**Tracked two-armed bomb disposal robot**

**Who needs it and why**
- Bomb disposal teams need to open, cut and carry suspect packages from a distance. Many of these tasks need one hand to hold while the other works.
- The operator drives it over a 2.4 GHz radio link from the team's existing control unit, which stands on a tripod.

**Getting there**
- Pass a 650 mm door opening with the arms drawn in.
- Base no longer than 1,000 mm without the arms; camera no higher than 1,100 mm.
- At least 60 mm ground clearance.
- At least 2 m/s on the flat; climb a 30° ramp.
- No more than 100 kg, for a four-person lift.

**Working**
- Each hand lifts 10 kg at full reach. Lifts last up to a minute.
- At least 850 mm from shoulder to fingertip.
- Touch the floor 700 mm beyond the front of the tracks, and work up to 1,400 mm high.
- Grip objects up to 100 mm wide.
- Accept the team's existing tools, which have an ISO 9409-1-50-4-M6 flange.
- The operator sees both hands and the way ahead, in the dark too.

**Safety**
- A stop button on the robot cuts all driving power. Arms, hands and tracks then hold their position, and picture and radio stay on.

**Duty and service**
- Outdoors, in rain and mud.
- 2 hours per charge at an average of 300 W.
- Batteries changed in the field within 10 minutes, with one hand tool.

**Business**
- 40 robots a year.
- Works cost of no more than €80,000 each, with little money tied up in tooling.
- Processes and suppliers are open.

---

**What 10 kg at arm's length asks**

I take 976 mm from the shoulder's pitch pivot to the fingertip, with the load 20 mm short of the tip. The arm beyond the pivot is estimated at 7.5 kg, centred at half reach.

- Shoulder, arm level: 10 × 9.81 × 0.956 + 7.5 × 9.81 × 0.49 = 130 N m.
- Elbow: 10 × 9.81 × 0.526 = 52 N m, plus about 10 for forearm and hand, so 62 N m.
- Ramp: 80 × 9.81 × sin 30° = 392 N. At the track's 129 mm pitch radius that is 25 N m a side, before rolling losses.

**Reaching the floor without longer arms**

| Choice | Taken | Alternative, and why it loses |
|---|---|---|
| Torso | Tilts, -20 to 90° | Fixed: touching the floor 700 mm ahead needs 1,071 mm of arm, so every shoulder load grows by a tenth |
| Shoulder pitch | Ball screw on a lever | Strain wave set as used for roll: 64 N m against 130 |
| Track drive | Gear motor and 2:1 chain | Motor straight on the axle: 26 N m against 25, with nothing left for losses |
| Yaw drive | Beside the shoulder, through gears | On the yaw axis: the pitch screw already lies there |

Upright, the fingertips touch the floor about 570 mm ahead of the tracks; at 30° of tilt, about 800 mm. Each arm has yaw, pitch, roll, elbow and wrist. With the tilt that makes eleven axes.

**Two drives for eleven axes**

The cost aim and 40 robots a year argue against a special drive for each joint. Two families cover all eleven.

*Rotary drive*, six per robot, for yaw, roll and wrist. A 0.54 N m frameless motor turns a 160:1 strain wave set: 0.54 × 160 × 0.75 = 65 N m, and the set is rated at 64. At the roll joint its hollow middle takes the arm's cable. At the roll joint the crossed roller bearing carries about 102 N m of bending: 2 × 102 / 0.048 + 160 = 4.4 kN against 6.2 kN. A sudden stop by the pitch brake, 329 N m at the pivot against 130, raises that to about 11 kN, so this bearing must be a stronger one.

*Screw drive*, five per robot, for tilt, pitch and elbow. The motor turns the nut of a 12 x 2 ball screw. At pitch and elbow, 1.4 N m gives 1.4 × 2π / 0.002 × 0.9 = 4 kN on a 35 mm lever. The link leans as the lever swings, by up to 14 mm in 61 at the shoulder, which is about 0.9 kN of side thrust. A bronze crosshead takes it off the screw. The link's weakest section is its eye, 2 × 3 × 8 = 48 mm²; at the 9.4 kN of a sudden stop that is 196 MPa, low for 42CrMo4. The tilt drum swings on trunnions and lines itself up, so it needs no crosshead.

A lever loses length away from mid stroke, so I check each axis where it is weakest for its load.

| Axis | Needs, N m | Gives, continuous / peak |
|---|---|---|
| Tilt, upright | 143, where the base tips | 296 / 520 |
| Tilt, at -20° | 143 at most | 157 / 275 |
| Yaw, torso tilted 90° | 134 | 98 / 160 |
| Pitch, level | 130 | 122 / 244 |
| Pitch at -45°, torso at -20° | 118 | 82 / 163 |
| Roll, elbow square | 65 | 64 / 120 |
| Elbow, straight | 62 | 48 / 97 |
| Wrist, load 100 mm off its axis | 10 | 64 / 120 |

Five cases lie above the continuous rating and inside the peak. Lifts last a minute at most, but the windings then give off up to (118 / 82)² = 2.1 times their rated heat, which is to be tested. A straight elbow can also be relieved by rolling its axis upright.

Every arm and torso drive has a spring brake. One of the tightest cases is the pitch at -45° with the torso at -20°. There a 2 N m brake, 2 × 2π / 0.002 = 6.3 kN on 20.7 mm, would hold 130 N m against 118, which is thin for a suspect package. So the pitch and elbow brakes hold 3 N m, which gives 9.4 kN and 195 N m, and the rotary drives' brakes hold 0.9 N m instead of 0.6. A sudden stop can put those 9.4 kN on the ball screws, so their nuts have one more turn of balls and are rated at 10. It can put 0.9 × 160 = 144 N m on the yaw sets, so the sets are ordered for 150 N m in a single stop, above their repeated peak of 120. Both ratings leave only about 5%, so every brake has to be measured, and must slip below 3.1 or 0.93 N m. The tilt's 4 N m brake gives 12.6 kN, above its thrust bearing's 11, so it must drop to 3 N m, which still holds 9.4 × 25 = 235 N m against 143.

**A shoulder with a screw through it**

The pitch drum hangs on the yaw axis, and its crosshead slides inside the hollow yaw spindle. The yaw drive stands 72 mm inboard and turns the spindle through module 2 gears, 28 to 44 teeth: 64 × 44/28 × 0.98 = 98.6 N m, taken as 98. At the 160 N m peak the tooth force is 160 / 0.044 = 3.6 kN. Over a 10 mm face that is about 530 MPa of root bending, so the gears are 42CrMo4 with hardened teeth. A sudden stop puts 144 × 44/28 = 226 N m on the spindle and about 750 MPa on the roots, so the hardening takes in the roots too: at 50 HRC the steel's tensile strength is about 1,700 MPa.

The two yaw bearings, 45 x 68 x 12, stand back to back, 20 mm apart between centres. At their contact angle of 25° the load lines meet the axis 46 mm apart, so a full-reach load puts 134 / 0.046 = 2.9 kN on each. The gears' push in a sudden stop, 226 / (0.044 × cos 20°) = 5.5 kN, lands almost wholly on the upper one. That makes 8.4 kN against a rating of 10, and the rest is for preload and axial load. A thin pair, 45 x 58 x 7 and rated at 5 kN, would fall short by about 3. The stop button closes the pitch brake too, though: 9.4 kN on the 35 mm lever is 329 N m, or 329 / 0.046 = 7.2 kN on each bearing. If both stops push the same way, the upper one bears up to 7.2 + 5.5 = 12.7 kN, above its rating. Such a double stop can dent its races, so the upper bearing must be a stronger one. Then it has to be tested, and the yaw checked for play after each one.

**Hands that hold with the power off**

A gear motor turns an M8 spindle, which locks itself. Its nut swings two fingers through links. With rubber pads at a friction of 0.5, 10 kg needs 98 / (2 × 0.5) = 98 N of pinch. The nut's 1,900 N is shared by two fingers, each with a crank arm of 15.5 mm and its pad 116 mm from the pivot: 950 × 15.5 / 116 = 127 N, before pin friction. A suspect package asks for twice the 98 N, so the hand closes at the nut's 3,800 N peak, which gives 254 N before pin friction and which the spindle then holds. Each of the four links then bears 950 N, or 950 / (3 × 4.6) = 69 MPa at its eye, low for stainless steel; spindle bearing and motor are to be checked for it. The pads open to 111 mm at their inner ends. The hand bolts to the wrist through the ISO flange, so the team's tools fit in its place.

**Arms ahead of the front axles**

The packs lie on the hull's floor. The camera stands on a rear mast with its lens at 934 mm, about 200 mm above the torso's electronics box, and has a lamp below the lens. The box hides the first 1.9 m of floor from it, so a wide camera with two lamps looks 30° down from the box's front. Past the handle it sees the floor from about 300 mm ahead of the tracks.

The shoulders stand 8 mm ahead of the front axles, where the base tips. With its weight taken midway between the end axles, the base resists with about 50 × 0.292 = 14.6 kg m. One loaded arm at full reach asks 10 × 0.99 + 7.5 × 0.525 = 13.8, so on level ground, with the torso upright and the other arm drawn back, 6% is left between estimates. That it stands isn't shown until base and arms are weighed. With both hands loaded, the base tips beyond about 550 mm ahead of the shoulders. So the front axles must move ahead and the tail take ballast, within the brief's 1,000 mm and 100 kg, with tilt drive and floor reach to be worked out again. The arm controller must also stop any reach or tilt that nears tipping, reckoned from the joints' encoders, the drives' currents and the computer's inertial sensor; its software is still to be written and tried.

**Pieces for forty robots a year**

| Pieces | Material | Process, and what it asks |
|---|---|---|
| Side plates, belly | 5052 | Laser, bend, weld; 6 mm bend radius |
| Deck, hatch, pods | 5052 | Laser; the pods are also bent |
| Foot, column, yoke, turrets, elbow housings | 7075 | Milled, the elbow housings turned first; rounded pocket corners |
| Arm tubes, shoulder drums, wrist flanges | 6061 | Turned, then drilled or milled |
| Yaw spindles and pinions | 42CrMo4 | Turned, hobbed, teeth induction hardened down to the roots |
| Crossheads | Phosphor bronze | Turned, milled |
| Wheel discs, 12 per robot | Acetal | Milled from sheet |
| Covers, guards, camera housing | PA12 | Printed; no tooling |
| Tracks | EPDM with aramid cords, which the model lacks so far | Compression moulded |

The track needs cleats, drive lugs and horns in one endless belt, so it gets its own mould. Motors, reducers, ball screws, bearings, brakes, chains, packs, radio and cameras are bought.

**Power that can be cut without going blind**

Two 36 V packs feed the drives through a 60 A fuse and a contactor. The stop button on the mast opens the contactor's coil circuit, and the brakes close. Computer, radio and both cameras run from a separate 5 A fuse, so the mast camera can still pan and tilt. The front camera's cores lie in the arm controller's Ethernet cable, and don't depend on the controller's supply.

Each track driver draws 20 A at most, so full track torque is there only up to about 1.5 m/s.

The torso's harness passes close to the tilt hinge, so tilting asks little extra length. One 5 mm cable runs to each arm and through the hollow roll drive. A slack loop passes the elbow, and a slip ring lets the wrist turn endlessly.

**Building and opening it**

1. Weld the hull; fit axles, motors, wheels, chains and side pods. Push the tracks on with the front axles slack, then tension them in their slots.
2. Fit units and packs; close the deck and fit the mast.
3. Build the drives on the bench.
4. Fit foot, column and tilt drive, then the yoke with its shoulders.
5. Fit the electronics box and its camera; thread and pin the arms; zero the encoders.

A pack change means eight hatch screws and two strap screws, all M4 with the same key.

**Check against the brief**

| Target | Verdict |
|---|---|
| 650 mm door | Met: 570 mm |
| Base length, height | Met: 865 and 970 mm, about 1,000 mm with the camera tilted |
| Clearance | Met: 70 mm |
| 2 m/s | Met by gearing: 2.3 m/s, at reduced torque |
| 30° ramp | Torque met: 50 N m a side against 25, or 32 with ballast up to 100 kg; grip and balance to be tested |
| 100 kg | Met by estimate: 80 kg before ballast; to be weighed with it |
| 10 kg per hand at full reach | One hand: within peak torque and the yaw bearings' rating; heating, grip and balance to be tested. Both at once: missed, the base tips |
| 850 mm reach | Met: 976 mm |
| Floor 700 mm ahead; 1,400 mm high | Met: about 800 mm at 30° tilt with an empty hand, less what the front axles move ahead, 135 mm at most; 45° of tilt gives about 930; about 1,650 mm |
| 100 mm grip | Opening met: 111 mm. Hold on wide objects missed: the open pads splay, and at 100 mm their lean of 24° uses 0.45 of the 0.5 friction. They must swivel, with a pivot and stops in the fingertip to be worked out |
| Tool flange | Met for mounting; the wrist has no plug for a powered tool, and must get one once the team names its tools' supply |
| Radio link | 2.4 GHz radio fitted; whether it pairs with the team's control unit has to be asked of them and tried |
| View of hands and way ahead | To be tested; zoom camera with pan, tilt and lamp on the mast, and a wide camera with lamps on the torso's front for the 1.9 m of floor that the electronics box hides, seen from about 300 mm on. The stop button leaves both on |
| Stop and hold | Met by layout; in one of their tightest cases the arms hold 195 N m against 118; on the ramp, at 100 kg, each track brake must hold 32 / 20 = 1.6 N m at its motor, to be asked of the maker; brakes to be tested, and the yaw bearings too, which a stop of pitch and yaw at once can load above their rating; a stop of the pitch alone overloads the roll bearings, and one of the tilt its thrust bearing, until bearings and brake are changed as above |
| Rain and mud | Missed at the elbow, elsewhere to be tested. Rotary drives have O-rings, and the electronics box a gasket and glands. Rain can pass the crossheads: the shoulder's tail tube drains it, and so do four 3 mm holes at the floor of the upper arm tube. With the arm pointing down, these holes can let rain in toward the elbow's servo board and brake, so that board must be varnished, which isn't specified yet, and the brake is to be tested wet. The elbow also needs a loose sleeve over the whole joint, whose length and ties have to be tried on the moving arm |
| 2 hours | Met with new packs: 720 Wh / 300 W = 2.4 h. At 80% of capacity, from age or cold, missed: 1.9 h. Packs must be replaced at 84% and go into the robot warm, and run time must be tested in the cold |
| Pack change in 10 minutes | One key suffices; time to be tested |
| €80,000 | Not costed; quotes to be asked before release, for the track's mould too; served by two drive families, cut and turned parts, and printed covers |

**It can still tip, or lose a wide package**

The model that follows doesn't yet have the front axles further ahead, the ballast, the swivelling pads, the elbow's sleeve and varnish, the track's cords, the wrist's plug for powered tools, the stronger roll and upper yaw bearings or the tilt's smaller brake. All of them hold up its release, and so do the controller's software against tipping, the check of the hand's spindle bearing and motor, and the test of the yaw bearings in a double stop.

design.py (build123d, millimetres) builds the pieces and their assembly, and ends with product, the parts list, where each made piece names the folder of its shop programs. Its other words: bodies: what moves as one, the first standing still; joins: how the copies of a body hold; joints: a tree, each at 0 in the pose drawn; loops: pins that close a linkage; couples: gears, screws, belts and cables; rolls: how it runs on the floor; cables: drawn only; order: each copy with the way it comes from, and how far; show: about six seconds of the product at work; along: threaded on before the wire is fixed; yearly: how many are made in a year; spec: the ratings, loads, sizes and flows of such a product; drives: what moves each axis; tools: tool points with their payload; tolerances: datums, sizes and fits that matter, by piece. Part 1 of 4:

FILE: design.py
"""Tracked dual-arm bomb disposal robot: base, tilting torso, two five-axis arms with grippers, camera mast.

The robot faces -y, and its left side is +x. Two kinds of drive serve the eleven axes of torso and arms:
a rotary drive with a strain wave gear, and a screw drive with a turning ball nut.
The operator's control unit on its tripod is a product of its own, linked by radio, and is left out.
"""
import math
from collections import defaultdict, namedtuple
from contextlib import contextmanager
from functools import cache, partial

from build123d import *


# ---------------------------------------------------------------- sizes
# Tracks and wheels
TRACK_PITCH, WHEEL_TEETH, TRACK_SPAN = 25.4, 32, 23  # span: pitches from axle to axle
TRACK_W, TRACK_X, BELT_T, CLEAT_H, LUG_H, HORN_H, HORN_W = 160, 205, 6, 8, 5, 14, 72
TRACK_SLOTS, TRACK_SLOT = (-66, -22, 22, 66), (14, 10)  # places across; size across and along
TRACK_R = TRACK_PITCH * WHEEL_TEETH / (2 * math.pi)
AXLE_Y, AXLE_Z = TRACK_SPAN * TRACK_PITCH / 2, TRACK_R + BELT_T / 2 + CLEAT_H
DISC_R, DISC_T, DISC_AT = TRACK_R - BELT_T / 2, 12, (37, 125)  # discs: measured from the side plate
ROAD_R, ROAD_Y = 80, 8 * TRACK_PITCH - AXLE_Y
ROAD_Z = AXLE_Z - DISC_R + LUG_H + ROAD_R
HUB_FROM, HUB_TO, HUB_R, WHEEL_PCD, WHEEL_SCREWS = 25, 144, 26, 70, 5
AXLE_END = HUB_TO + 0.2  # the bearings float by this much
CHAIN_PITCH, ROLLER_D, TOOTH_W, PLATE_H = 9.525, 6.35, 5.2, 8.2  # ISO 606 06B-1
DRIVE_TEETH, DRIVE_LINKS, DRIVE_CHAIN_AT = (34, 17), 56, 18
TRACK_MOTOR_PCD, TRACK_MOTOR_SLIDE = 70, 3

# Hull
HULL_X, SIDE_T, SKIN_T, DECK_T, BEND_R = 110, 8, 4, 6, 6
SIDE_X = HULL_X + SIDE_T
HULL_Y, HULL_BOTTOM, HULL_TOP, FLOOR_Z = 368, 70, 262, 76
BELLY = [(-346, HULL_TOP), (-346, 124), (-296, FLOOR_Z - SKIN_T / 2), (310, FLOOR_Z - SKIN_T / 2), (360, 124), (360, HULL_TOP)]
DECK_FROM, DECK_TOP, ADAPTER_FROM, ADAPTER_TOP = -170, HULL_TOP + DECK_T, -382, 276
EDGE_X = HULL_X + SIDE_T / 2
DECK_SCREWS_Y, ADAPTER_SCREWS_Y = (-155, 275, 360), range(-352, -187, 41)
HATCH_X, HATCH_Y, HATCH_SCREWS_Y = 106, (-125, 250), (-105, 62.5, 230)  # opens on packs, fuses and track motors
HATCH_FOAM, FOAM_SQUEEZE = 2, 0.3
PACK, PACK_X, PACK_Y, STRAP_X = (84, 210, 125), 44, -10, 100
POD_Y, POD_Z, POD_H, POD_T = (8, 158), (100, 230), 122, 4
POD_SCREWS = [(y, z) for y in (30, 136) for z in (83, 247)]
PANEL_SCREWS = [(y, z) for y in (-63, 63) for z in (-44, 44)]
POD_PORT, PORT_CABLES, DRIVER_EARS = (60, 214), [(-4.5, 0), (3.5, 0), (-1.5, 6)], 96
# Units on the hull's floor: size, place, turn
FLOOR_UNITS = {"Computer": ((150, 110, 45), (0, -215), 0), "Radio": ((100, 56, 30), (-18, 275), 0), "Contactor": ((36, 36, 48), (76, 255), 90),
               "Fuse box": ((60, 30, 24), (-65, 222), 0), "Converter": ((56, 30, 22), (18, 222), 0)}
EAR, EAR_T = 6, 4  # from a unit's case to the screws in its ears
MAST_AT, ANTENNA_AT, HARNESS_AT = (85, 334), (-88, 300), [(72, -152), (48, -152)]
SWITCH_AT = (-30, 325)

# Mast and camera
MAST_D, MAST_WALL, MAST_TOP, SOCKET_H, SOCKET_PCD, STOP_Z, STOP_TURN = 32, 2, 754, 100, 54, 440, 45
SERVO_R, SERVO_L, SERVO_PCD, SERVO_BACK_PCD = 23, 32, 18, 34
PAN_Z, TILT_UP, HEAD_X = MAST_TOP + 6, 57, 36
CAMERA_UP, CAMERA_W, CAMERA_H, CAMERA_Y, LAMP_UP = 84, 108, 64, (-92, 84), 34
CAMERA_FEET = [(x, y) for x in (-14, 14) for y in (-14, 14)]
CAMERA_LID_SCREWS = [(x, y) for x in (-48, 48) for y in (CAMERA_Y[0] + 6, CAMERA_Y[1] - 6)]
LENS_X, ANTENNA_POST, ANTENNA_TOP = 18, 300, 880

# Torso
HINGE_Y, HINGE_Z, HINGE_D, FOOT_EAR = -306, 340, 20, 19.5
FOOT_T, FLARE = 12, 24
FOOT_SCREWS = [(x, y) for x in (-1, 1) for x, y in ((x * 42, -54), (x * 60, 10), (x * 42, 74))]
FOOT_DOWELS = [(-60, -22), (60, 42)]
TILT_LEVER, TILT_LEAD, TRUNNION, TRUNNION_AT = 60, 40, (40, 168), -24  # lead: tilt at which the lever stands square
COLUMN_H, COLUMN_W, COLUMN_FOOT_W, COLUMN_WALL, COLUMN_Y = 268, 47, 36, 9, (-26, 56)
COVER_SCREWS = [(x, z) for x in (-43, 43) for z in (196, 244)]
YOKE_Y, YOKE_TOP, YOKE_H, YOKE_W, SHOULDER_X, RING_H = -300, 652, 44, 40, 200, 32
YOKE_SCREWS = [(x, y) for x in (-32, 32) for y in (-20, 2, 24)]
YOKE_DOWELS = [(-18, -16), (18, -8)]
PLATE_T, SQUEEZE = 3, 0.2  # rubber is squeezed by this share of its thickness
PLATE_SCREWS = [(s * x, z) for s in (-1, 1) for x in (140, 172) for z in (-10, -20)]
TAB_SCREWS, HANDLE_SCREWS = [(-49, 9), (49, 9)], [(-45, -28), (45, -28)]
HANDLE_L, HANDLE_D, HANDLE_OUT, HANDLE_T, HANDLE_BEND = 124, 24, 38, 5, 7.5
BOX, BOX_WALL, BOX_Y = (176, 104, 68), 6, 12
BOX_SCREWS = [(x, y) for x in (-73, 73) for y in (-24, 24)]
LID_SCREWS = [(x, BOX_Y + y) for x in (-83, 0, 83) for y in ((-49, 49) if x == 0 else (-47, 47))]
BOX_GLANDS, ARM_GLAND = range(-66, 67, 22), (38, 54)
BOX_BOARDS = [(-54, 22.5), (0, 22.5), (54, 22.5)]
FRONT_CAMERA_Z, FRONT_CAMERA_X = 34, (-37, 37)  # its height on the box, and its screws
YAW_TEETH, YAW_MODULE, YAW_BACKLASH, TOOTH_Z = (44, 28), 2, 0.12, (1, 11)  # spur gears
YAW_TIPS = [YAW_MODULE * (n + 2) / 2 for n in YAW_TEETH]
GUARD_H, GUARD_T, GUARD_SCREWS = 13.6, 1.6, [(88, 35.5), (103, 33)]  # screws: inward from the yaw axis, and across

# Arms: pitch pivot from the yaw axis and above the yoke, then along the arm
PITCH_OUT, PITCH_UP, ARM_RISE, ROLL_AT, UPPER_ARM, ELBOW_IN, FOREARM_OUT = 27, 54, 8, 175, 430, 23, 15
LEVER, SHOULDER_LEAD, ELBOW_LEAD, SHOULDER_LINK, ELBOW_LINK, LINK_T, LINK_PIN = 35, 23, 26, 61, 80, 8, 8
PIVOT_D, FORK_W, FORK_GAP, WEB_W = 12, 30, 15.6, 14.5  # half widths
PISTON_D, PISTON_PIN, PISTON_L = 24, 26, 36
TURRET_Z, TURRET_FLOOR, TURRET_DOWEL, TURRET_SCREWS = 15.5, 22, (-21.5, 0), [(x, y) for x in (-6.5, 6.5) for y in (-22, 22)]
DRUM_Z, ELBOW_DRIVE_AT, TUBE_END = -44, -122, -108
UPPER_TUBE_L = UPPER_ARM - ROLL_AT + TUBE_END
GUIDE_OFF, GUIDE_BEND, GUIDE_FROM = -1.4, 15, -1  # the arm's cable enters off centre, and bends aside
UPPER_FLAT, COVER_TAB, COVER_FEET = 32, 20, [(-62, -16), (-62, 16)]
FOREARM_FROM, FOREARM_L, FOREARM_R, FOREARM_FLAT, MOUNT_SCREWS = 52, 176, 39, 38.5, (124, 143)
WRIST_L, COUPLING_L, TOOL_PCD, TOOL_PILOT = 33, 60, 50, 31.5  # tool flange: ISO 9409-1-50-4-M6
GRIP_PIVOT, GRIP_W, GRIP_CRANK, GRIP_LINK, GRIP_PIN_X, GRIP_SWING = (27, 66), 27, 16, 24, 11.5, 29.5
GRIP_SCREWS, GRIP_FEET = [(30.5, 22), (6, 86.5)], [(-17, 14), (17, 14)]
HEX_AF, HEX_PLAY, CARRIER_T, CARRIER_TOP, FINGER_L, FINGER_SCREW_Y, PAD = 8, 0.1, 5, 35, 126, 23, (2, 12, 20)

# Rotary drive, from its output face toward the motor
BEARING_Z, FLEX_Z, SPLINE_Z, SPLINE_W, FLANGE_Z, MOTOR_FLANGE_Z = 8, 18.2, 39.5, 7.5, 31, 50.5
STACK_Z, STACK_L, SHIELD_Z, BRAKE_Z, BOARD_Z, DRIVE_L = 61, 14, 80, 86.5, 100, 119
MOUNT_Z, SHIELD_SCREW_Z, SPIGOT_SCREW_Z, CAP_Z = 35.3, 83.2, 114, 78
OUTPUT_PCD, FLEX_PCD, SPLINE_PCD, BOARD_PCD, BOARD_D, BOARD_BORE, BOARD_T, LEAD_R, PORT_R = 32, 24, 62, 38, 49, 14, 1.6, 19.5, 18
GEARING, PRESS, PIN_PRESS = 160, 0.005, 0.02  # a bearing's press fit, on the radius; a pin's, on the diameter
ROTOR_SEAT, ROTOR_END, ROTOR_FLAT, ROTOR_BORE = 17 / 2 + PRESS, 8.48, 7.6, 26 / 2 - PRESS
HUB_END, BOARD_TURN, PLUG_H = 14, 120, 7
TORQUE_PIN_TURN, TORQUE_PIN_IN, PIN_SLOT_Z = 90, 7, 32  # the pin that keys a yaw drive to the yoke
PLUGS = {"supply": (16.2, -2.6), "motor": (0, 18.4), "brake": (11.5, -13.7), "encoder": (-6.2, -16.7)}
WRIST_AT = FOREARM_FROM + FOREARM_L + FLANGE_Z

# Screw drive, from the front of its thrust bearing
SCREW_D, SCREW_LEAD, SCREW_STACK_Z, NUT_END, SLEEVE_FLAT, CAP_PCD, CAP_GLAND, EYE_L = 12, 2, -15, -48, 13, 67, 24, 24
Screw = namedtuple("Screw", "name stack brake nut_z length tail outside")
ARM, TILT = Screw("Arm", 28, 11, -18, 100, 61, 37), Screw("Tilt", 44, 14, 0, 214, 71, 37.5)

Pose = namedtuple("Pose", "side heading pitch roll bend wrist swing")
POSES = {"right": Pose(-1, -151, -16, 39, 101, -20, 20), "left": Pose(1, -32, -36, -84, 88, 35, 3)}
TILT_RANGE, YAW_RANGE, PITCH_RANGE, ROLL_RANGE, ELBOW_RANGE = (-20, 90), (-30, 120), (-45, 75), (-30, 210), (0, 140)

# ---------------------------------------------------------------- modelling aids
AL6, AL7, AL5, STEEL, STAINLESS = "aluminium 6061-T6", "aluminium 7075-T6", "aluminium 5052-H32", "alloy steel 42CrMo4", "stainless steel 303"
BLACK, GREY, PLASTIC = "#1f1e1e paint", "#3a3939 paint", "#232222 plastic"
COARSE = {2.5: 0.45, 3: 0.5, 4: 0.7, 5: 0.8, 6: 1, 8: 1.25, 10: 1.5}
CLEAR = {2.5: 2.9, 3: 3.4, 4: 4.5, 5: 5.5, 6: 6.6, 8: 9}
X, Y, Z = Vector(1, 0, 0), Vector(0, 1, 0), Vector(0, 0, 1)
CUT, KEEP = Mode.SUBTRACT, Mode.INTERSECT
FACING = {"x": (Plane.YZ, X), "y": (Plane.XZ, Y), "z": (Plane.XY, Z)}
Hole = namedtuple("Hole", "at along d depth kind pitch sink", defaults=("through", 0, 0))
PIECES, MAKERS, DRILLED = {}, {}, {}


def sin(angle):
    return math.sin(math.radians(angle))


def cos(angle):
    return math.cos(math.radians(angle))


def listed(name, maker, **entry):
    PIECES[name], MAKERS[name] = entry, cache(maker)
    return MAKERS[name]


def made(name, material, finish=BLACK, **more):
    return lambda maker: listed(name, maker, folder=maker.__name__[5:], material=material, finish=finish, **more)


def bought(name, sold_as, grams, material="steel", finish="steel", **more):
    return lambda maker: listed(name, maker, bought=sold_as, grams=grams, material=material, finish=finish, **more)


def thread(d, pitch, start, end, male=False):
    start, end = [(0, 0, p) if isinstance(p, (int, float)) else tuple(p) for p in (start, end)]
    return {"male": male, "d": d, "pitch": pitch, "from": start, "to": end}


def threads_of(holes):
    return [thread(h.d, h.pitch, h.at, h.at + h.along * h.depth) for h in holes]


def circle(pcd, count, first=0):
    return [(pcd / 2 * cos(a), pcd / 2 * sin(a)) for a in angles(count, first)]


def angles(count, first=0):
    return [first + 360 * k / count for k in range(count)]


def both(half):
    """An outline from its right half."""
    return [*half, *[(-p[0], *p[1:]) for p in reversed(half) if p[0]]]


def face_of(corners):
    """corners: (start, middle, end) of each corner's arc; lines join them."""
    edges = []
    for (a, m, b), (following, _, _) in zip(corners, corners[1:] + corners[:1]):
        edges += [Edge.make_three_point_arc(a, m, b)] * ((b - a).length > 1e-6) if m else []
        edges += [Edge.make_line(b, following)] if (following - b).length > 1e-6 else []
    return Face(Wire(edges))


def outline(points):
    """A polygon through (u, v) or (u, v, corner radius)."""
    corners = []
    for before, p, after in zip(points[-1:] + points[:-1], points, points[1:] + points[:1]):
        at, r = Vector(*p[:2]), p[2] if len(p) > 2 else 0
        u, v = (Vector(*before[:2]) - at).normalized(), (Vector(*after[:2]) - at).normalized()
        half = math.acos(max(-1, min(1, u.dot(v)))) / 2
        corners.append((at + u * (r / math.tan(half)), at + (u + v).normalized() * (r / math.sin(half) - r), at + v * (r / math.tan(half))) if r else (at, None, at))
    return face_of(corners)


def wrap(rounds):
    """The outline that a cord takes anticlockwise round circles (u, v, radius); a negative radius is a hollow."""
    ways = []
    for a, b in zip(rounds, rounds[1:] + rounds[:1]):
        ways.append(math.degrees(math.atan2(b[1] - a[1], b[0] - a[0]) - math.acos((a[2] - b[2]) / math.dist(a[:2], b[:2]))))
    corners = []
    for (u, v, r), come, go in zip(rounds, ways[-1:] + ways[:-1], ways):
        turn = (go - come) % 360 if r > 0 else -((come - go) % 360)
        a, m, b = [Vector(u + r * cos(come + turn * k), v + r * sin(come + turn * k)) for k in (0, 0.5, 1)]
        corners.append((a, m if r else None, b))
    return face_of(corners)


def rect(u0, u1, v0, v1, r=0):
    return outline([(u0, v0, r), (u1, v0, r), (u1, v1, r), (u0, v1, r)])


def disc(r, u=0, v=0):
    return Pos(u, v) * Face(Wire.make_circle(r))


def pad(axis, sketches, start, end, mode=Mode.ADD):
    """Extrudes sketches along an axis; they lie in (y, z), (x, z) or (x, y)."""
    plane, way = FACING[axis]
    faces = [Pos(way * start) * (plane * s) for s in (sketches if isinstance(sketches, list) else [sketches])]
    extrude(faces, amount=end - start, dir=way, mode=mode)


def chamfered(profile):
    points = []
    for before, p, after in zip(profile[-1:] + profile[:-1], profile, profile[1:] + profile[:1]):
        at = Vector(*p[:2])
        points += [tuple(at + (Vector(*q[:2]) - at).normalized() * p[2])[:2] for q in (before, after)] if len(p) > 2 else [p]
    return points


def lathe(profile, mode=Mode.ADD, axis=Axis.Z):
    """Revolves a half section through (radius, length) or (radius, length, chamfer)."""
    frame = Plane(axis.position, z_dir=axis.direction)
    revolve(frame * (Plane.XZ * outline(chamfered(profile))), axis, mode=mode)


def ring(inner, outer, start, end, chamfer=0):
    edge = (chamfer,) if chamfer else ()
    return [(inner, start, *edge * bool(inner)), (outer, start, *edge), (outer, end, *edge), (inner, end, *edge * bool(inner))]


def folded(path, thickness, radius):
    """The section of a sheet that is bent along a middle line."""
    sides = []
    for side in (1, -1):
        row = []
        for k, p in enumerate(path):
            ways = [(Vector(*b) - Vector(*a)).normalized() for a, b in zip(path[max(k - 1, 0):k + 1], path[max(k - 1, 0) + 1:k + 2])]
            normal = Z.cross(ways[0] + ways[-1]).normalized()
            at = Vector(*p) + normal * (side * thickness / 2 / normal.dot(Z.cross(ways[0])))
            row.append((at.X, at.Y, radius + thickness * (side * ways[0].cross(ways[1]).Z < 0) if len(ways) > 1 else 0))
        sides += row[::side]
    return outline(sides)


def on(axis, level, points, way):
    """Mouths of holes in a face square to an axis; way: 1 or -1, into the metal."""
    plane, along = FACING[axis]
    return [(plane.from_local_coords(p) + along * level, along * way) for p in points]


def around(r, z, turns):
    """Mouths of radial holes."""
    return [(Vector(r * cos(a), r * sin(a), z), Vector(-cos(a), -sin(a), 0)) for a in turns]


def plain(mouths, d, depth, kind="through", sink=0):
    """kind: through, blind, flat (a counterbore), bored (flat, and fits), reamed, or dowel (reamed and blind)."""
    return [Hole(at, along, d, depth, kind, 0, sink) for at, along in mouths]


def clear(mouths, size, depth, sunk=False):
    return plain(mouths, CLEAR[size], depth, sink=2.24 * size * sunk)


def tapped(mouths, size, depth, through=False, pitch=None):
    return [Hole(at, along, size, depth, "tapped" if through else "tapped blind", pitch or COARSE[size]) for at, along in mouths]


def bore_of(hole):
    """Diameter and full depth of a hole's drill."""
    if hole.pitch:
        return round(hole.d - hole.pitch + 0.001, 1 if hole.d > 2.5 else 2), hole.depth + 1.6 * hole.pitch * (hole.kind == "tapped blind")
    return (round(hole.d * 20 - 4) / 20, hole.depth + 0.53 * (hole.kind == "dowel")) if hole.kind in ("reamed", "dowel") else (hole.d, hole.depth)


def drill(piece, *groups):
    """Cuts the holes, and keeps their table for the shop."""
    holes, blank, cutters = [h for group in groups for h in group], piece.part, []
    for h in holes:
        r, (core, deep) = h.d / 2, bore_of(h)
        mouth = [(0, 0), (h.sink / 2, 0), (r, h.sink / 2 - r)] if h.sink else [(0, 0), (r, 0)]
        below = [(core / 2, h.depth), (core / 2, deep)] if deep > h.depth else []
        tip = deep + 0.3 * core * (h.kind in ("blind", "tapped blind", "dowel"))
        section = Plane(h.at, z_dir=h.along) * (Plane.XZ * outline([*mouth, (r, h.depth), *below, (0, tip)]))
        cutters.append(Solid.revolve(section, 360, Axis(h.at, h.along)))
    add(cutters, mode=CUT)
    DRILLED[piece.part] = blank, holes


def revolved(*profiles, holes=()):
    """A piece that is only turned, or turned and drilled."""
    with BuildPart() as piece:
        for profile in profiles:
            lathe(profile)
        if holes:
            drill(piece, holes)
    return piece.part


# ---------------------------------------------------------------- standard parts
HEADS = {"Cap": ("ISO4762", {2.5: (4.5, 2.5, 2), 3: (5.5, 3, 2.5), 4: (7, 4, 3), 5: (8.5, 5, 4), 6: (10, 6, 5), 8: (13, 8, 6)}),
         "Button": ("ISO7380", {3: (5.7, 1.65, 2), 4: (7.6, 2.2, 2.5), 5: (9.5, 2.75, 3), 6: (10.5, 3.3, 4), 8: (14, 4.4, 5)}),
         "Countersunk": ("ISO10642", {3: (6.72, 1.86, 2), 4: (8.96, 2.48, 2.5)}),
         "Tapping": ("TAPPING", {2.9: (5.5, 2.4, 1.8)})}


def make_screw(kind, size, length):
    d, h, key = HEADS[kind][1][size]
    r, top = size / 2, 0 if kind == "Countersunk" else h
    head = {"Cap": [(r, 0), (d / 2, 0), (d / 2, h, h / 10)], "Countersunk": [(r, -h), (d / 2, 0)]}.get(kind, [(r, 0), (d / 2, 0), (d / 2, h * 0.15), (d * 0.4, h * 0.65), (key * 0.62, h)])
    tip = [(0.3, -length), (r, 0.8 * size - length)] if kind == "Tapping" else [(r, -length, size / 10)]
    with BuildPart() as piece:
        lathe([(0, -length), *tip, *head, (0, top)])
        pad("z", hexagon(key), top - h * 0.55, top, CUT)
    return piece.part


def hexagon(flats, first=0):
    return outline(circle(flats / cos(30), 6, first))


def screw(kind, size, length, lock):
    sizes = f"{'M' * (kind != 'Tapping')}{size}x{length}"
    name = f"{kind} screw {sizes}" + ", class 12.9" * (kind == "Cap") + f", {lock}" * (kind != "Tapping")
    if name not in PIECES:
        listed(name, partial(make_screw, kind, size, length), bought=f"{HEADS[kind][0]} {sizes}", finish="zinc steel" if kind == "Cap" else "stainless steel")
    return name


def standard(name, sold_as, *profile, **more):
    if name not in PIECES:
        listed(name, partial(revolved, *profile), bought=sold_as, **more)
    return name


def dowel(d, length):
    return sleeve(f"Dowel pin {d}x{length}", f"hardened dowel pin {d} m6 x {length}, steel, ISO 8734", ring(0, d / 2, 0, length, d / 10), "hardened steel, 60 HRC")


def grommet(bore, outside, length, flange=1.5):
    """A rubber bush for a cable's hole; its flange lies above z = 0."""
    r, rim = bore / 2 + 0.05, outside / 2
    lip = [(rim, 0), (rim + flange, 0), (rim + flange, flange), (r, flange)] if flange else [(rim, 0), (r, 0)]
    return sleeve(f"Grommet {bore}x{outside}x{length:g}", f"rubber cable bush {bore} x {outside} x {length:g}", [(r, -length), (rim, -length, 0.4), *lip], "rubber CR", "black rubber", 1.3)


def washer(size):
    bore, outside, thickness = {6: (6.4, 12, 1.6), 16: (17, 30, 3)}[size]
    return standard(f"Washer M{size}", f"ISO7089 M{size}", ring(bore / 2, outside / 2, 0, thickness), finish="stainless steel")


def sleeve(name, sold_as, profile, material="steel", finish="steel", density=7.8, **more):
    moment = 0
    for a, b in zip(profile, profile[1:] + profile[:1]):
        moment += (a[0] + b[0]) * (a[0] * b[1] - b[0] * a[1]) / 6
    return standard(name, sold_as, profile, material=material, finish=finish, grams=round(abs(moment) * 2 * math.pi * density / 1000, 1), **more)


def bush(bore, length, flange=0):
    """A steel-backed PTFE bush to ISO 3547; its flange lies below z = 0."""
    r, wall = bore / 2 + 0.02, 1 if bore < 20 else 1.5
    profile = [(r, -wall), (flange / 2, -wall), (flange / 2, 0), (bore / 2 + wall, 0), (bore / 2 + wall, length - wall, 0.3), (r, length - wall)] if flange else ring(r, bore / 2 + wall, 0, length, 0.2)
    kind = "Flanged bush" if flange else "Bush"
    return sleeve(f"{kind} {bore}x{length}", f"{kind.lower()}, wrapped, PTFE-lined, {bore} x {bore + 2 * wall:g} x {length}", profile, finish="bronze")


def bearing(name, sold_as, bore, outside, width, split=None):
    """The outer and the inner ring of a bearing, standing on z = 0."""
    r = split or (bore + 0.32 * (outside - bore)) / 2
    rings = [(f"{name} outer ring", ring(r + 0.1, outside / 2, 0, width)), (f"{name} inner ring", ring(bore / 2, r, 0, width))]
    return [standard(n, sold_as, p) if sold_as.startswith("BEARING") else sleeve(n, sold_as, p, "bearing steel", density=6.5) for n, p in rings]


ROTOR_BEARING = bearing("Rotor bearing", "BEARING 6803", 17, 26, 5)
WHEEL_BEARING = bearing("Wheel bearing", "deep groove ball bearing 6004 2RS, sealed, 20 x 42 x 12", 20, 42, 12)
OUTPUT_BEARING = bearing("Output bearing", "crossed roller bearing 40 x 56 x 8, 6.2 kN", 40, 56, 8, 23.6)
THRUST_BEARING = bearing("Thrust bearing", "thin section bearing 30 x 42 x 7, four-point, full complement, 4.5 kN radial, 11 kN axial", 30, 42, 7, 17.6)
YAW_BEARING = bearing("Yaw bearing", "angular contact ball bearing 45 x 68 x 12, 25 degrees, sealed 2RS, 10 kN", 45, 68, 12)


@bought("Gland", "GLAND M12", 6, "PA6", PLASTIC)
def make_gland():
    with BuildPart() as piece:
        lathe([(3.5, -8), (6, -8), (6, 5.5), (8.4, 5.5), (8.4, 17), (6, 22), (3.5, 22)])
        pad("z", hexagon(15) - disc(3.5), 0, 3.5)
    return piece.part


@bought("Small gland", "cable gland M8 x 1.25, cable 3.5 to 5 mm, IP68", 3, "PA6", PLASTIC, threads=[thread(8, 1.25, 0, -5, True)])
def make_small_gland():
    with BuildPart() as piece:
        lathe([(2.6, -5), (4, -5), (4, 4), (5.5, 4), (5.5, 11), (4, 14), (2.6, 14)])
        pad("z", hexagon(11) - disc(2.6), 0, 3)
    return piece.part


def with_flats(profile, flat, start, end):
    """A turned piece with two flats, which drive a brake's disc."""
    with BuildPart() as piece:
        lathe(profile)
        pad("z", [rect(-20, 20, s * flat, s * 20) for s in (-1, 1)], start, end, CUT)
    return piece.part


def brake_disc(profile, bore, flat, start, end):
    with BuildPart() as piece:
        lathe(profile)
        pad("z", disc(bore + 0.05) & rect(-20, 20, -flat - 0.05, flat + 0.05), start, end, CUT)
    return piece.part


def chain_centres(teeth, links):
    """The distance between two sprockets at which the chain is taut."""
    (r1, r2), c = pitch_radii(teeth), 100
    for _ in range(30):
        a = math.asin((r1 - r2) / c)
        c = (links - sum(teeth) / 2 - (teeth[0] - teeth[1]) * a / math.pi) * CHAIN_PITCH / 2 / math.cos(a)
    return c


def pitch_radii(teeth):
    return [CHAIN_PITCH / 2 / sin(180 / n) for n in teeth]


def chain_pins(teeth, links, phase):
    """Pins of a chain from a large sprocket at the origin, which has a gap at the angle phase, to a small one on +x; and the angle of a gap of the small one."""
    (r1, r2), c = pitch_radii(teeth), chain_centres(teeth, links)
    lean = math.degrees(math.asin((r1 - r2) / c))
    run, large, small = c * cos(lean) / CHAIN_PITCH, teeth[0] * (0.5 + lean / 180), teeth[1] * (0.5 - lean / 180)
    first, pins = (phase - 90 + lean) * teeth[0] / 360 % 1, []
    for s in (first + k for k in range(links)):
        if s < large:
            pins.append(Vector(r1, 0).rotate(Axis.Z, 90 - lean + s * 360 / teeth[0]))
        elif s < large + run:
            pins.append(Vector(-r1 * sin(-lean), -r1 * cos(lean)) + Vector(cos(lean), sin(lean)) * ((s - large) * CHAIN_PITCH))
        elif s < large + run + small:
            gap = lean - 90 + (s - large - run) * 360 / teeth[1]
            pins.append(Vector(c + r2 * cos(gap), r2 * sin(gap)))
        else:
            pins.append(Vector(c + r2 * sin(lean), r2 * cos(lean)) + Vector(-cos(lean), sin(lean)) * ((s - large - run - small) * CHAIN_PITCH))
    return pins, gap


def make_chain(teeth, links, phase):
    pins = chain_pins(teeth, links, phase)[0]
    plates = [wrap([(a.X, a.Y, PLATE_H / 2), (b.X, b.Y, PLATE_H / 2)]) for a, b in zip(pins, pins[1:] + pins[:1])]
    with BuildPart() as piece:
        pad("z", [disc(ROLLER_D / 2, p.X, p.Y) for p in pins], -5, 5)
        for side in (1, -1):
            pad("z", plates[::2], side * 2.9, side * 4.2)
            pad("z", plates[1::2], side * 4.4, side * 5.6)
    return piece.part


def sprocket(teeth):
    """The outline of a 06B sprocket with a gap on +x."""
    r, rounds = pitch_radii([teeth])[0], []
    for gap, tip in zip(circle(2 * r, teeth), circle(2 * r + 3.2, teeth, 180 / teeth)):
        rounds += [(*gap, -ROLLER_D / 2 - 0.1), (*tip, 0.8)]
    return wrap(rounds)


def spur_gear(teeth):
    """The outline of a yaw gear with a tooth on +x: involute flanks of 20 degrees, and round roots."""
    pitch = YAW_MODULE * teeth / 2
    base, root, tip = pitch * cos(20), pitch - 1.25 * YAW_MODULE, pitch + YAW_MODULE
    foot = math.hypot(base, pitch * sin(20) - YAW_MODULE / sin(20))
    involute = lambda r: math.sqrt((r / base) ** 2 - 1) - math.acos(base / r)
    half = lambda r: math.degrees((math.pi * YAW_MODULE - YAW_BACKLASH) / 4 / pitch + involute(pitch) - involute(r))
    polar = lambda r, a: Vector(r * cos(a), r * sin(a))
    flank, arcs = (foot, (foot + tip) / 2, tip), []
    for a in angles(teeth):
        rise, fall = [polar(r, a - half(r)) for r in flank], [polar(r, a + half(r)) for r in reversed(flank)]
        arcs += [rise, (rise[2], polar(tip, a), fall[0]), fall, (fall[2], polar(root, a + 180 / teeth), polar(foot, a + 360 / teeth - half(foot)))]
    return face_of(arcs)


YAW_CENTRES = YAW_MODULE * sum(YAW_TEETH) / 2
CAN_X = SHOULDER_X - YAW_CENTRES
TRACK_MOTOR_Y = AXLE_Y - chain_centres(DRIVE_TEETH, DRIVE_LINKS)


# ---------------------------------------------------------------- rotary drive
SPLINE_SCREWS, FLEX_SCREWS, OUTPUT_SCREWS, BOARD_SCREWS = circle(SPLINE_PCD, 12, 15), circle(FLEX_PCD, 8, 7.5), circle(OUTPUT_PCD, 6), circle(BOARD_PCD, 3, 30)
OUTPUT_DOWEL, DRIVEN_DOWEL = circle(OUTPUT_PCD, 1, 30), circle(OUTPUT_PCD, 1, -30)  # as the hub sees it, and the piece that faces the hub
SPLINE_TOP, LEAD_AT = SPLINE_Z + SPLINE_W, circle(2 * LEAD_R, 1, 90 + BOARD_TURN)[0]
REDUCER = "strain wave reducer, high-torque cup component set 20, 160 to 1, 64 N m average, 120 N m peak, 150 N m in a single stop, hollow wave generator"
ROTARY_MOTOR = "frameless servo motor kit, potted, 50 across, 14 stack, 36 V, 0.54 N m, 5 A"
ROTARY_BRAKE = "spring-applied brake 0.9 N m, 24 V, hollow, bore 17 with two flats, 45 x 9"


@made("Gear housing", AL7, threads=[thread(58, 1, 1, 6)])
def make_gear_housing():
    with BuildPart() as piece:
        lathe([(29, 1), (32, 1, 0.6), (32, FLANGE_Z), (36.48, FLANGE_Z, 0.5), (36.48, SPLINE_Z + 3.5, 0.5), (35.01, SPLINE_Z + 3.5, 0.3), (35.01, SPLINE_Z),
               (26.5, SPLINE_Z), (26.5, BEARING_Z + 8), (28, BEARING_Z + 8), (28, BEARING_Z, 0.3), (29.2, BEARING_Z), (29.2, 6), (29, 6)])
        drill(piece, tapped(on("z", SPLINE_Z, SPLINE_SCREWS, -1), 3, 6), tapped(around(36.48, MOUNT_Z, angles(6)), 4, 7.1),
              plain(around(36.48, MOUNT_Z, [TORQUE_PIN_TURN]), 5 - PIN_PRESS, TORQUE_PIN_IN, "dowel"))
    return piece.part


@made("Bearing ring", AL7, threads=[thread(58, 1, 1, 6, True)])
def make_bearing_ring():
    """Clamps the output bearing; the O-ring runs in its bore."""
    with BuildPart() as piece:
        lathe([(23.75, 1, 0.5), (29, 1, 0.6), (29, 6, 0.6), (27.8, 6), (27.8, BEARING_Z), (23.75, BEARING_Z, 0.6)])
        drill(piece, plain(on("z", 1, circle(52.5, 2), 1), 2.5, 3, "blind"))
    return piece.part


@made("Output hub", AL7, "aluminium")
def make_output_hub():
    with BuildPart() as piece:
        lathe([(11, 0, 0.4), (23.5, 0, 0.5), (23.5, 3), (22.5, 3), (22.5, 5.1), (23.5, 5.1), (23.5, BEARING_Z), (20, BEARING_Z), (20, HUB_END, 0.4), (6.02, HUB_END, 0.4), (6.02, 3), (11, 3)])
        drill(piece, tapped(on("z", 0, OUTPUT_SCREWS, 1), 4, 8.5), tapped(on("z", HUB_END, FLEX_SCREWS, -1), 3, 5), plain(on("z", 0, OUTPUT_DOWEL, 1), 5 - PIN_PRESS, 6, "dowel"))
    return piece.part


@made("Hub washer", STEEL, "blackened steel")
def make_hub_washer():
    """Clamps the bearing's inner ring, and centres the flexspline."""
    with BuildPart() as piece:
        lathe([(6.05, HUB_END, 0.3), (19.98, HUB_END, 0.4), (19.98, BEARING_Z + 8), (23, BEARING_Z + 8), (23, FLEX_Z, 0.3), (7.98, FLEX_Z), (7.98, FLEX_Z + 3, 0.4), (6.05, FLEX_Z + 3)])
        drill(piece, clear(on("z", HUB_END, FLEX_SCREWS, 1), 3, FLEX_Z - HUB_END))
    return piece.part


@made("Cable tube", "stainless steel 304", "stainless steel")
def make_cable_tube():
    """Guards the cable from the rotor, and brings the output's angle back to the board."""
    return revolved(ring(5, 6, 3, BOARD_Z + 8))


@made("Motor housing", AL6)
def make_motor_housing():
    ribs = [p for z in range(58, 78, 5) for p in ((28, z), (27, z), (27, z + 2), (28, z + 2))]
    with BuildPart() as piece:
        lathe([(35.01, SPLINE_Z + 4, 0.3), (36.48, SPLINE_Z + 4, 0.5), (36.48, MOTOR_FLANGE_Z, 0.5), (28, MOTOR_FLANGE_Z), *ribs, (28, DRIVE_L, 0.4), (25.5, DRIVE_L, 0.5),
               (25.5, SHIELD_Z), (25.02, SHIELD_Z, 0.2), (25.02, STACK_Z), (24.4, STACK_Z), (24.4, 56), (ROTOR_BORE, 56, 0.3), (ROTOR_BORE, 51), (11.5, 51), (11.5, 49.5), (22, 49.5), (26, SPLINE_TOP + 0.5), (26, SPLINE_TOP), (35.01, SPLINE_TOP)])
        drill(piece, clear(on("z", SPLINE_TOP, SPLINE_SCREWS, 1), 3, 3.5), clear(around(28, SHIELD_SCREW_Z, angles(3)), 3, 3), clear(around(28, SPIGOT_SCREW_Z, angles(6, 30)), 4, 3))
    return piece.part


ROTOR_PROFILE = [(6.5, 40), (ROTOR_END, 40, 0.4), (ROTOR_END, 49.5), (ROTOR_SEAT, 50.5), (ROTOR_SEAT, 56), (9.9, 56), (9.9, 59), (14, 59), (14, STACK_Z), (12.98, STACK_Z), (12.98, STACK_Z + STACK_L, 0.4),
                 (9.9, STACK_Z + STACK_L), (9.9, SHIELD_Z), (ROTOR_SEAT, SHIELD_Z), (ROTOR_SEAT, SHIELD_Z + 5), (ROTOR_END, SHIELD_Z + 6), (ROTOR_END, BOARD_Z - 1.6, 0.4), (6.5, BOARD_Z - 1.6)]


@made("Rotor shaft", STAINLESS, "stainless steel")
def make_rotor_shaft():
    return with_flats(ROTOR_PROFILE, ROTOR_FLAT, BRAKE_Z, BOARD_Z)


@made("End shield", AL6, "aluminium")
def make_end_shield():
    with BuildPart() as piece:
        lathe([(ROTOR_BORE, SHIELD_Z, 0.3), (25.48, SHIELD_Z, 0.3), (25.48, BRAKE_Z, 0.3), (11.5, BRAKE_Z), (11.5, SHIELD_Z + 5), (ROTOR_BORE, SHIELD_Z + 5)])
        drill(piece, tapped(around(25.48, SHIELD_SCREW_Z, angles(3)), 3, 7), tapped(on("z", BRAKE_Z, BOARD_SCREWS, -1), 2.5, 6.5, True), plain(on("z", BRAKE_Z, [LEAD_AT], -1), 5, 6.5))
    return piece.part


@made("Drive cap", AL6)
def make_drive_cap():
    """Closes a rotary drive. The middle port takes a vent or the slip ring, the other a gland."""
    with BuildPart() as piece:
        lathe([(28.05, CAP_Z, 0.4), (30.5, CAP_Z), (32, CAP_Z + 2), (32, DRIVE_L + 5, 1.5), (0, DRIVE_L + 5), (0, DRIVE_L), (28.05, DRIVE_L)])
        drill(piece, clear(around(32, SHIELD_SCREW_Z, angles(3)), 3, 4.5), tapped(on("z", DRIVE_L + 5, [(0, 0), (0, PORT_R)], -1), 12, 5, True, 1.5))
    return piece.part


@made("Servo board", "FR4", "green")
def make_servo_board():
    with BuildPart() as piece:
        lathe(ring(BOARD_BORE / 2, BOARD_D / 2, 0, BOARD_T))
        drill(piece, plain(on("z", 0, BOARD_SCREWS, 1), 2.7, BOARD_T))
    return piece.part


@bought("Circular spline", REDUCER, 130, "cast iron", "grey steel")
def make_circular_spline():
    return revolved(ring(25.5, 35, SPLINE_Z, SPLINE_TOP), holes=plain(on("z", SPLINE_Z, SPLINE_SCREWS, 1), 3.5, SPLINE_W))


@bought("Flexspline", REDUCER, 40, "alloy steel")
def make_flexspline():
    return revolved([(8, FLEX_Z), (16, FLEX_Z), (16, FLEX_Z + 1.5), (25.3, FLEX_Z + 1.5), (25.3, SPLINE_TOP), (24.8, SPLINE_TOP), (24.8, FLEX_Z + 2), (16, FLEX_Z + 2), (16, FLEX_Z + 4), (8, FLEX_Z + 4)],
                    holes=plain(on("z", FLEX_Z, FLEX_SCREWS, 1), 3.5, 4))


@bought("Wave generator", REDUCER, 75, "bearing steel")
def make_wave_generator():
    return revolved([(8.5, 40), (24.6, 40), (24.6, 46.5), (11, 46.5), (11, 49), (8.5, 49)])


def stator(inner, outer, start, end):
    return revolved([(inner + 0.5, start - 4), (outer - 1.6, start - 4), (outer - 1.6, start), (outer, start), (outer, end), (outer - 1.6, end), (outer - 1.6, end + 4), (inner + 0.5, end + 4), (inner + 0.5, end), (inner, end), (inner, start), (inner + 0.5, start)])


@bought("Rotary motor stator", ROTARY_MOTOR, 114, "laminated silicon steel and copper", "copper")
def make_rotary_stator():
    return stator(17.5, 25, STACK_Z, STACK_Z + STACK_L)


@bought("Rotary motor rotor", ROTARY_MOTOR, 49, "steel ring with neodymium magnets", "nickel")
def make_rotary_rotor():
    return revolved(ring(13, 16.9, STACK_Z, STACK_Z + STACK_L))


@bought("Rotary brake body", ROTARY_BRAKE, 70)
def make_rotary_brake_body():
    with BuildPart() as piece:
        lathe([(11, BRAKE_Z), (22.5, BRAKE_Z), (22.5, BRAKE_Z + 9), (11, BRAKE_Z + 9), (11, BRAKE_Z + 3.7), (16.3, BRAKE_Z + 3.7), (16.3, BRAKE_Z + 1.3), (11, BRAKE_Z + 1.3)])
        pad("z", [disc(2.5, *p) for p in BOARD_SCREWS], BRAKE_Z + 9, BOARD_Z)
        drill(piece, clear(on("z", BOARD_Z, BOARD_SCREWS, -1), 2.5, BOARD_Z - BRAKE_Z), plain(on("z", BRAKE_Z, [LEAD_AT], 1), 4, 9))
    return piece.part


@bought("Rotary brake disc", ROTARY_BRAKE, 10, finish="black linings")
def make_rotary_brake_disc():
    profile = [(r, BRAKE_Z + z) for r, z in ((0, 0.5), (10.7, 0.5), (10.7, 1.5), (16, 1.5), (16, 3.5), (10.7, 3.5), (10.7, 7), (0, 7))]
    return brake_disc(profile, ROTOR_END, ROTOR_FLAT, BRAKE_Z, BOARD_Z)


sleeve("Motor encoder ring", "magnetic encoder ring 25, bore 17, for a reader on the board", ring(8.52, 12.5, BOARD_Z - 4.1, BOARD_Z - 1.6), finish="dark grey steel")
sleeve("Output encoder ring", "magnetic encoder ring 19, bore 12, absolute, for a reader on the board", ring(6.02, 9.5, BOARD_Z + 4, BOARD_Z + 6.5), finish="dark grey steel")
standard("Output seal", "ORING 45x1.5", [(23.25 + 0.75 * cos(a), 0.75 * sin(a)) for a in angles(8)], material="rubber NBR", finish="black rubber")

# ---------------------------------------------------------------- screw drive
SCREW_ENCODER = "magnetic encoder ring and reader 34, bore 28, absolute multi-turn"
BRAKE_TURNS, CAP_SCREWS = angles(3, 60), circle(CAP_PCD, 4, 45)


def brake_z(size):
    return SCREW_STACK_Z - size.stack - 5


def cap_z(size):
    return brake_z(size) - size.brake - 1


def nut_thread(size, male=False):
    return [thread(20, 1, size.nut_z, size.nut_z - 8, male)]


def sleeve_profile(size):
    rear, end, nut = SCREW_STACK_Z - size.stack, cap_z(size) + 1.2, size.nut_z
    return [(12.5, 3.5), (15.005, 3.5, 0.4), (15.005, 1.6), (14.3, 1.6), (14.3, 0), (15.005, 0), (15.005, -7), (16.48, -7), (16.48, rear, 0.4), (14, rear), (14, end, 0.4),
            (11.05, end, 0.4), (11.05, nut - 8), (10, nut - 8), (10, nut), (12.5, nut)]


def nut_sleeve(size):
    """Carries the ball nut, the motor's rotor, the encoder ring and the brake disc."""
    return with_flats(sleeve_profile(size), SLEEVE_FLAT, cap_z(size), brake_z(size))


@made("Nut sleeve", STEEL, "blackened steel", threads=nut_thread(ARM))
def make_nut_sleeve():
    return nut_sleeve(ARM)


@made("Tilt nut sleeve", STEEL, "blackened steel", threads=nut_thread(TILT))
def make_tilt_nut_sleeve():
    return nut_sleeve(TILT)


THRUST_SEAT = [(21, -10.5, 0.3), (21, -8.8), (22.25, -8.8), (22.25, -7), (21, -7), (21, 0), (19.5, 0)]


def drum_profile(size, neck):
    return [*neck, (24.5, -8), (size.outside, -8, 2), (size.outside, cap_z(size), 0.4), (30.02, cap_z(size), 0.4), (30.02, SCREW_STACK_Z), (29.2, SCREW_STACK_Z), (29.2, -10.5), *THRUST_SEAT]


def drum_holes(size):
    return tapped(on("z", cap_z(size), CAP_SCREWS, 1), 3, 6) + clear(around(size.outside, brake_z(size) - size.brake / 2, BRAKE_TURNS), 3, size.outside - 29.5)


@made("Shoulder drum", AL6, threads=[thread(44, 1, 5, 12)])
def make_shoulder_drum():
    """Its neck screws on to the yaw spindle, and preloads the yaw bearings."""
    return revolved(drum_profile(ARM, [(19.5, 3), (22.2, 3), (22.2, 5), (22, 5), (22, 12), (24.5, 12, 0.3)]), holes=drum_holes(ARM))


@made("Tilt drum", AL7)
def make_tilt_drum():
    with BuildPart() as piece:
        lathe(drum_profile(TILT, [(19.5, 4.5), (7, 4.5), (7, 12.5, 0.3), (24.5, 12.5, 4)]))
        drill(piece, drum_holes(TILT), plain(around(TILT.outside, TRUNNION_AT, (90, 270)), 14, 6, "bored"))
    return piece.part


@made("Drum cap", AL6)
def make_drum_cap():
    with BuildPart() as piece:
        lathe([(9.5, 0), (28.5, 0), (28.5, 1), (30, 1, 0.3), (30, 0), (37, 0), (37, -3, 0.6), (30.5, -3), (30.5, -5), (17, -5), (14, -7), (9.5, -7, 0.4)])
        drill(piece, clear(on("z", 0, CAP_SCREWS, -1), 3, 3), tapped(on("z", -5, [(CAP_GLAND, 0)], 1), 8, 5, True))
    return piece.part


def tail_tube(length, holes=()):
    return revolved([(7, 0), (9.53, 0, 0.5), (9.53, -length, 0.8), (0, -length), (0, 2 - length), (7, 2 - length)], holes=holes)


@made("Tail tube", AL6)
def make_tail_tube():
    return tail_tube(ARM.tail, plain(on("z", -ARM.tail, [(0, 0)], 1), 3, 2))  # drains the rain that passes the crosshead


@made("Tilt tail tube", AL6)
def make_tilt_tail_tube():
    return tail_tube(TILT.tail)


def make_ball_screw(size):
    return revolved([(0, -size.length), (SCREW_D / 2, -size.length, 0.5), (SCREW_D / 2, 0), (5, 0), (5, 13, 0.8), (0, 13)])


def make_ball_nut(size):
    bore, z = SCREW_D / 2 + 0.05, size.nut_z
    return revolved([(bore, z), (10, z, 0.5), (10, z - 8), (11, z - 8), (11, NUT_END), (bore, NUT_END)])


def brake_holes(size):
    return tapped(around(30, -size.brake / 2, BRAKE_TURNS), 3, 6) + tapped(on("z", -size.brake, BOARD_SCREWS, 1), 2.5, 3)


def make_screw_brake_body(size):
    return revolved([(17.3, 0), (30, 0), (30, -size.brake), (17.3, -size.brake), (17.3, -3), (21, -3), (21, -1), (17.3, -1)], holes=brake_holes(size) + plain(on("z", 0, [(CAP_GLAND, 0)], -1), 5.5, size.brake))


def make_screw_brake_disc():
    return brake_disc([(0, -0.5), (17, -0.5), (17, -1.2), (20.7, -1.2), (20.7, -2.8), (17, -2.8), (17, -7.5), (0, -7.5)], 14, SLEEVE_FLAT, -8, 0)


for size, motor_nm, brake_nm, static_kn in ((ARM, 1.4, 3, 10), (TILT, 2.2, 4, 15)):
    motor = f"frameless torque motor 60 x {size.stack}, bore 33, {motor_nm} N m, 36 V, 5 A"
    ball_screw = f"ball screw and nut {SCREW_D} x {SCREW_LEAD}, thread {size.length} long, nut {size.nut_z - NUT_END} long, {static_kn} kN static"
    brake = f"spring-applied brake {brake_nm} N m, 24 V, hollow, bore 28 with two flats, 60 x {size.brake}"
    bought(f"{size.name} motor stator", motor, 10 * size.stack, "laminated silicon steel and copper", "copper")(partial(stator, 21.5, 30, SCREW_STACK_Z - size.stack, SCREW_STACK_Z))
    sleeve(f"{size.name} motor rotor", motor, ring(16.5, 20.9, SCREW_STACK_Z - size.stack, SCREW_STACK_Z), "steel ring with neodymium magnets", "nickel", 7.5)
    bought(f"{size.name} ball screw", ball_screw, round(0.8 * size.length + 8), "bearing steel", threads=[thread(10, 1.5, 0, 13, True)])(partial(make_ball_screw, size))
    bought(f"{size.name} ball nut", ball_screw, round(1.7 * (size.nut_z - NUT_END)), "bearing steel", threads=nut_thread(size, True))(partial(make_ball_nut, size))
    bought(f"{size.name} brake body", brake, 11 * size.brake, threads=threads_of(brake_holes(size)))(partial(make_screw_brake_body, size))
    bought(f"{size.name} brake disc", brake, 18, finish="black linings")(make_screw_brake_disc)

sleeve("Screw encoder ring", SCREW_ENCODER, ring(14.03, 17, 1, 5), finish="dark grey steel")


@bought("Screw encoder reader", SCREW_ENCODER, 1, "FR4", "green")
def make_screw_encoder_reader():
    with BuildPart() as piece:
        lathe(ring(17.4, 21.4, 0, 4))
        pad("z", rect(-22, 0, -9, 9), 0, 4, KEEP)
    return piece.part


def circlip(inner, outer, thickness):
    with BuildPart() as piece:
        lathe(ring(inner, outer, 0, thickness))
        pad("z", rect(0, outer + 1, -3, 3), 0, thickness, CUT)
    return piece.part


bought("Shaft circlip", "external circlip DIN 471 30 x 1.5", 3, "spring steel", "blackened steel", flexible=True)(partial(circlip, 14.3, 17.3, 1.5))
bought("Bore circlip", "internal spiral retaining ring without lugs, 42 x 1.75, radial wall 3.25, for a DIN 472 groove", 5, "spring steel", "blackened steel", flexible=True)(partial(circlip, 19, 22.25, 1.75))

PISTON_PROFILE = ring(0, PISTON_D / 2 - 0.03, 0, PISTON_L, 0.6)


@made("Crosshead piston", "phosphor bronze", "bronze")
def make_crosshead_piston():
    """Takes the link's side thrust off the ball screw."""
    with BuildPart() as piece:
        lathe(PISTON_PROFILE)
        pad("x", rect(-LINK_T / 2 - 0.2, LINK_T / 2 + 0.2, PISTON_PIN - 9, PISTON_L), -13, 13, CUT)
        drill(piece, tapped(on("z", 0, [(0, 0)], 1), 10, 15.5), plain(on("y", -12, [(0, PISTON_PIN)], 1), LINK_PIN - PIN_PRESS, 24, "reamed"))
    return piece.part

def drive_link(length):
    waist = 12
    with BuildPart() as piece:
        pad("z", wrap([(0, 0, 8), (16, -4 - waist, -waist), (length - 16, -4 - waist, -waist), (length, 0, 8), (length - 16, 4 + waist, -waist), (16, 4 + waist, -waist)]), -LINK_T / 2, LINK_T / 2)
        drill(piece, plain(on("z", LINK_T / 2, [(0, 0), (length, 0)], -1), LINK_PIN + 2, LINK_T, "reamed"))
    return piece.part


@made("Shoulder link", STEEL, "blackened steel")
def make_shoulder_link():
    return drive_link(SHOULDER_LINK)


@made("Elbow link", STEEL, "blackened steel")
def make_elbow_link():
    return drive_link(ELBOW_LINK)


def headed_pin(d, length, size):
    return revolved([(0, -2.5), (d / 2 + 3, -2.5, 0.8), (d / 2 + 3, 0), (d / 2 - 0.01, 0), (d / 2 - 0.01, length, 0.6), (0, length)], holes=tapped(on("z", length, [(0, 0)], -1), size, 2 * size))


@made("Pivot pin", "stainless steel 420", "stainless steel")
def make_pivot_pin():
    return headed_pin(PIVOT_D, 2 * FORK_W, 6)


@made("Hinge pin", "stainless steel 420", "stainless steel")
def make_hinge_pin():
    return headed_pin(HINGE_D, 2 * COLUMN_FOOT_W, 8)


sleeve("Large washer M6", "large washer ISO 7093 M6, 6.4 x 18 x 1.6", ring(3.2, 9, 0, 1.6), "stainless steel 304", "stainless steel")
sleeve("Heavy washer M6", "heavy washer DIN 7349 M6, 6.4 x 17 x 3", ring(3.2, 8.5, 0, 3), "stainless steel 304", "stainless steel")
sleeve("Large washer M8", "large washer ISO 7093 M8, 8.4 x 24 x 2", ring(4.2, 12, 0, 2), "stainless steel 304", "stainless steel")
sleeve("Board spacer", "aluminium spacer 2.7 x 5 x 6", ring(1.35, 2.5, 0, 6), "aluminium", "aluminium", 2.7)


# ---------------------------------------------------------------- torso; foot and column have their origin on the hinge
HORN = (TILT_LEVER * cos(TILT_LEAD), TILT_LEVER * sin(TILT_LEAD))
FOOT_Z = ADAPTER_TOP - HINGE_Z
FOOT_TOP = FOOT_Z + FOOT_T
COLUMN_TO_YOKE = YOKE_Y - HINGE_Y
YAW_SEAT = 68 / 2 - 2 * PRESS


@made("Foot", AL7)
def make_foot():
    with BuildPart() as piece:
        pad("x", wrap([(-50, FOOT_Z, 0), (68, FOOT_Z, 0), (68, FOOT_TOP, 0), (66, FOOT_TOP + FLARE, -FLARE), (*HORN, 13), (0, 0, 20), (-47, FOOT_TOP + FLARE, -FLARE), (-50, FOOT_TOP, 0)]), -48, 48)
        pad("y", outline(both([(48, FOOT_Z), (48, FOOT_TOP), (FOOT_EAR, FOOT_TOP, FLARE), (FOOT_EAR, 60)])), -50, 70, KEEP)
        pad("y", rect(-9.2, 9.2, 22, 60), -20, 70, CUT)
        pad("z", outline(both([(50, -66, 6), (72, -30, 6), (72, 50, 6), (50, 86, 6)])), FOOT_Z, FOOT_TOP)
        drill(piece, clear(on("z", FOOT_TOP, FOOT_SCREWS, -1), 8, FOOT_T), plain(on("z", FOOT_TOP, FOOT_DOWELS, -1), 6, FOOT_T, "reamed"),
              plain(on("x", FOOT_EAR, [(0, 0)], -1), HINGE_D + 3, 2 * FOOT_EAR, "reamed"), plain(on("x", FOOT_EAR, [HORN], -1), 10 - PIN_PRESS, 2 * FOOT_EAR, "reamed"))
    return piece.part


@made("Column", AL7, threads=[thread(16, 1.5, (s * COLUMN_W, *TRUNNION), (s * (COLUMN_W - COLUMN_WALL), *TRUNNION)) for s in (-1, 1)])
def make_column():
    (front, rear), inner, gap = COLUMN_Y, COLUMN_W - COLUMN_WALL, FOOT_EAR + 1.65
    with BuildPart() as piece:
        pad("x", wrap([(0, 0, 22), (rear - 40, 150, 40), (rear, COLUMN_H, 0), (front, COLUMN_H, 0), (front, 150, 0)]), -COLUMN_W, COLUMN_W)
        pad("y", outline(both([(COLUMN_FOOT_W, -30), (COLUMN_FOOT_W, 88, 60), (COLUMN_W, 142, 40), (COLUMN_W, COLUMN_H)])), front, rear, KEEP)
        pad("y", outline(both([(gap, -30), (gap, 32, 20), (27, 56, 20), (27, 88, 40), (inner, 136, 20), (inner, COLUMN_H - 14, 10.5)])), -16, rear, CUT)
        pad("y", rect(-gap, gap, -40, 27, 6.5), front, 0, CUT)
        pad("y", [rect(-36, 36, z, z + 40, 6.5) for z in (158, 206)], front, front + 3, CUT)
        pad("z", rect(-14, 14, 12, rear), COLUMN_H - 15, COLUMN_H, CUT)  # the tail tube swings here
        top = lambda points: on("z", COLUMN_H, [(x, y + COLUMN_TO_YOKE) for x, y in points], -1)
        drill(piece, tapped(top(YOKE_SCREWS), 6, 10), plain(top(YOKE_DOWELS), 5 - PIN_PRESS, 7, "dowel"), tapped(on("y", rear, COVER_SCREWS, -1), 3, 6.5),
              plain(on("x", COLUMN_FOOT_W, [(0, 0)], -1), HINGE_D, 2 * COLUMN_FOOT_W, "reamed"),
              tapped(on("x", COLUMN_W, [TRUNNION], -1) + on("x", -COLUMN_W, [TRUNNION], 1), 16, COLUMN_WALL, True, 1.5))
    return piece.part


@made("Column cover", "PA12", PLASTIC)
def make_column_cover():
    rear, axis = COLUMN_Y[1], Axis((0, 44, 0), (0, 0, 1))
    with BuildPart() as piece:
        lathe([(0, 104), (14, 104), (42, 146), (42, COLUMN_H - 14), (32, COLUMN_H - 1), (0, COLUMN_H - 1)], axis=axis)
        pad("y", rect(-COLUMN_W, COLUMN_W, 152, COLUMN_H - 1, 4), rear, rear + 3)
        lathe([(0, 100), (9, 100), (39.8, 146.6), (39.8, COLUMN_H - 15), (30.6, COLUMN_H - 3.2), (0, COLUMN_H - 3.2)], CUT, axis)
        pad("z", rect(-50, 50, -10, rear), 90, COLUMN_H, CUT)
        pad("z", rect(-12, 12, 40, 73, 8), COLUMN_H - 8, COLUMN_H, CUT)  # for the drive's cable
        drill(piece, clear(on("y", rear + 3, COVER_SCREWS, -1), 3, 3))
    return piece.part


@made("Trunnion", "stainless steel 420", "stainless steel", threads=[thread(16, 1.5, -2.5, -COLUMN_WALL, True)])
def make_trunnion():
    tip = -COLUMN_WALL - 6
    return revolved([(0, 4), (11, 4, 0.8), (11, 0), (6.9, 0), (6.9, -2.5), (8, -2.5), (8, -COLUMN_WALL, 1), (5.97, -COLUMN_WALL), (5.97, tip, 0.4), (0, tip)], holes=plain(on("z", 4, circle(14, 2), -1), 3, 2, "blind"))
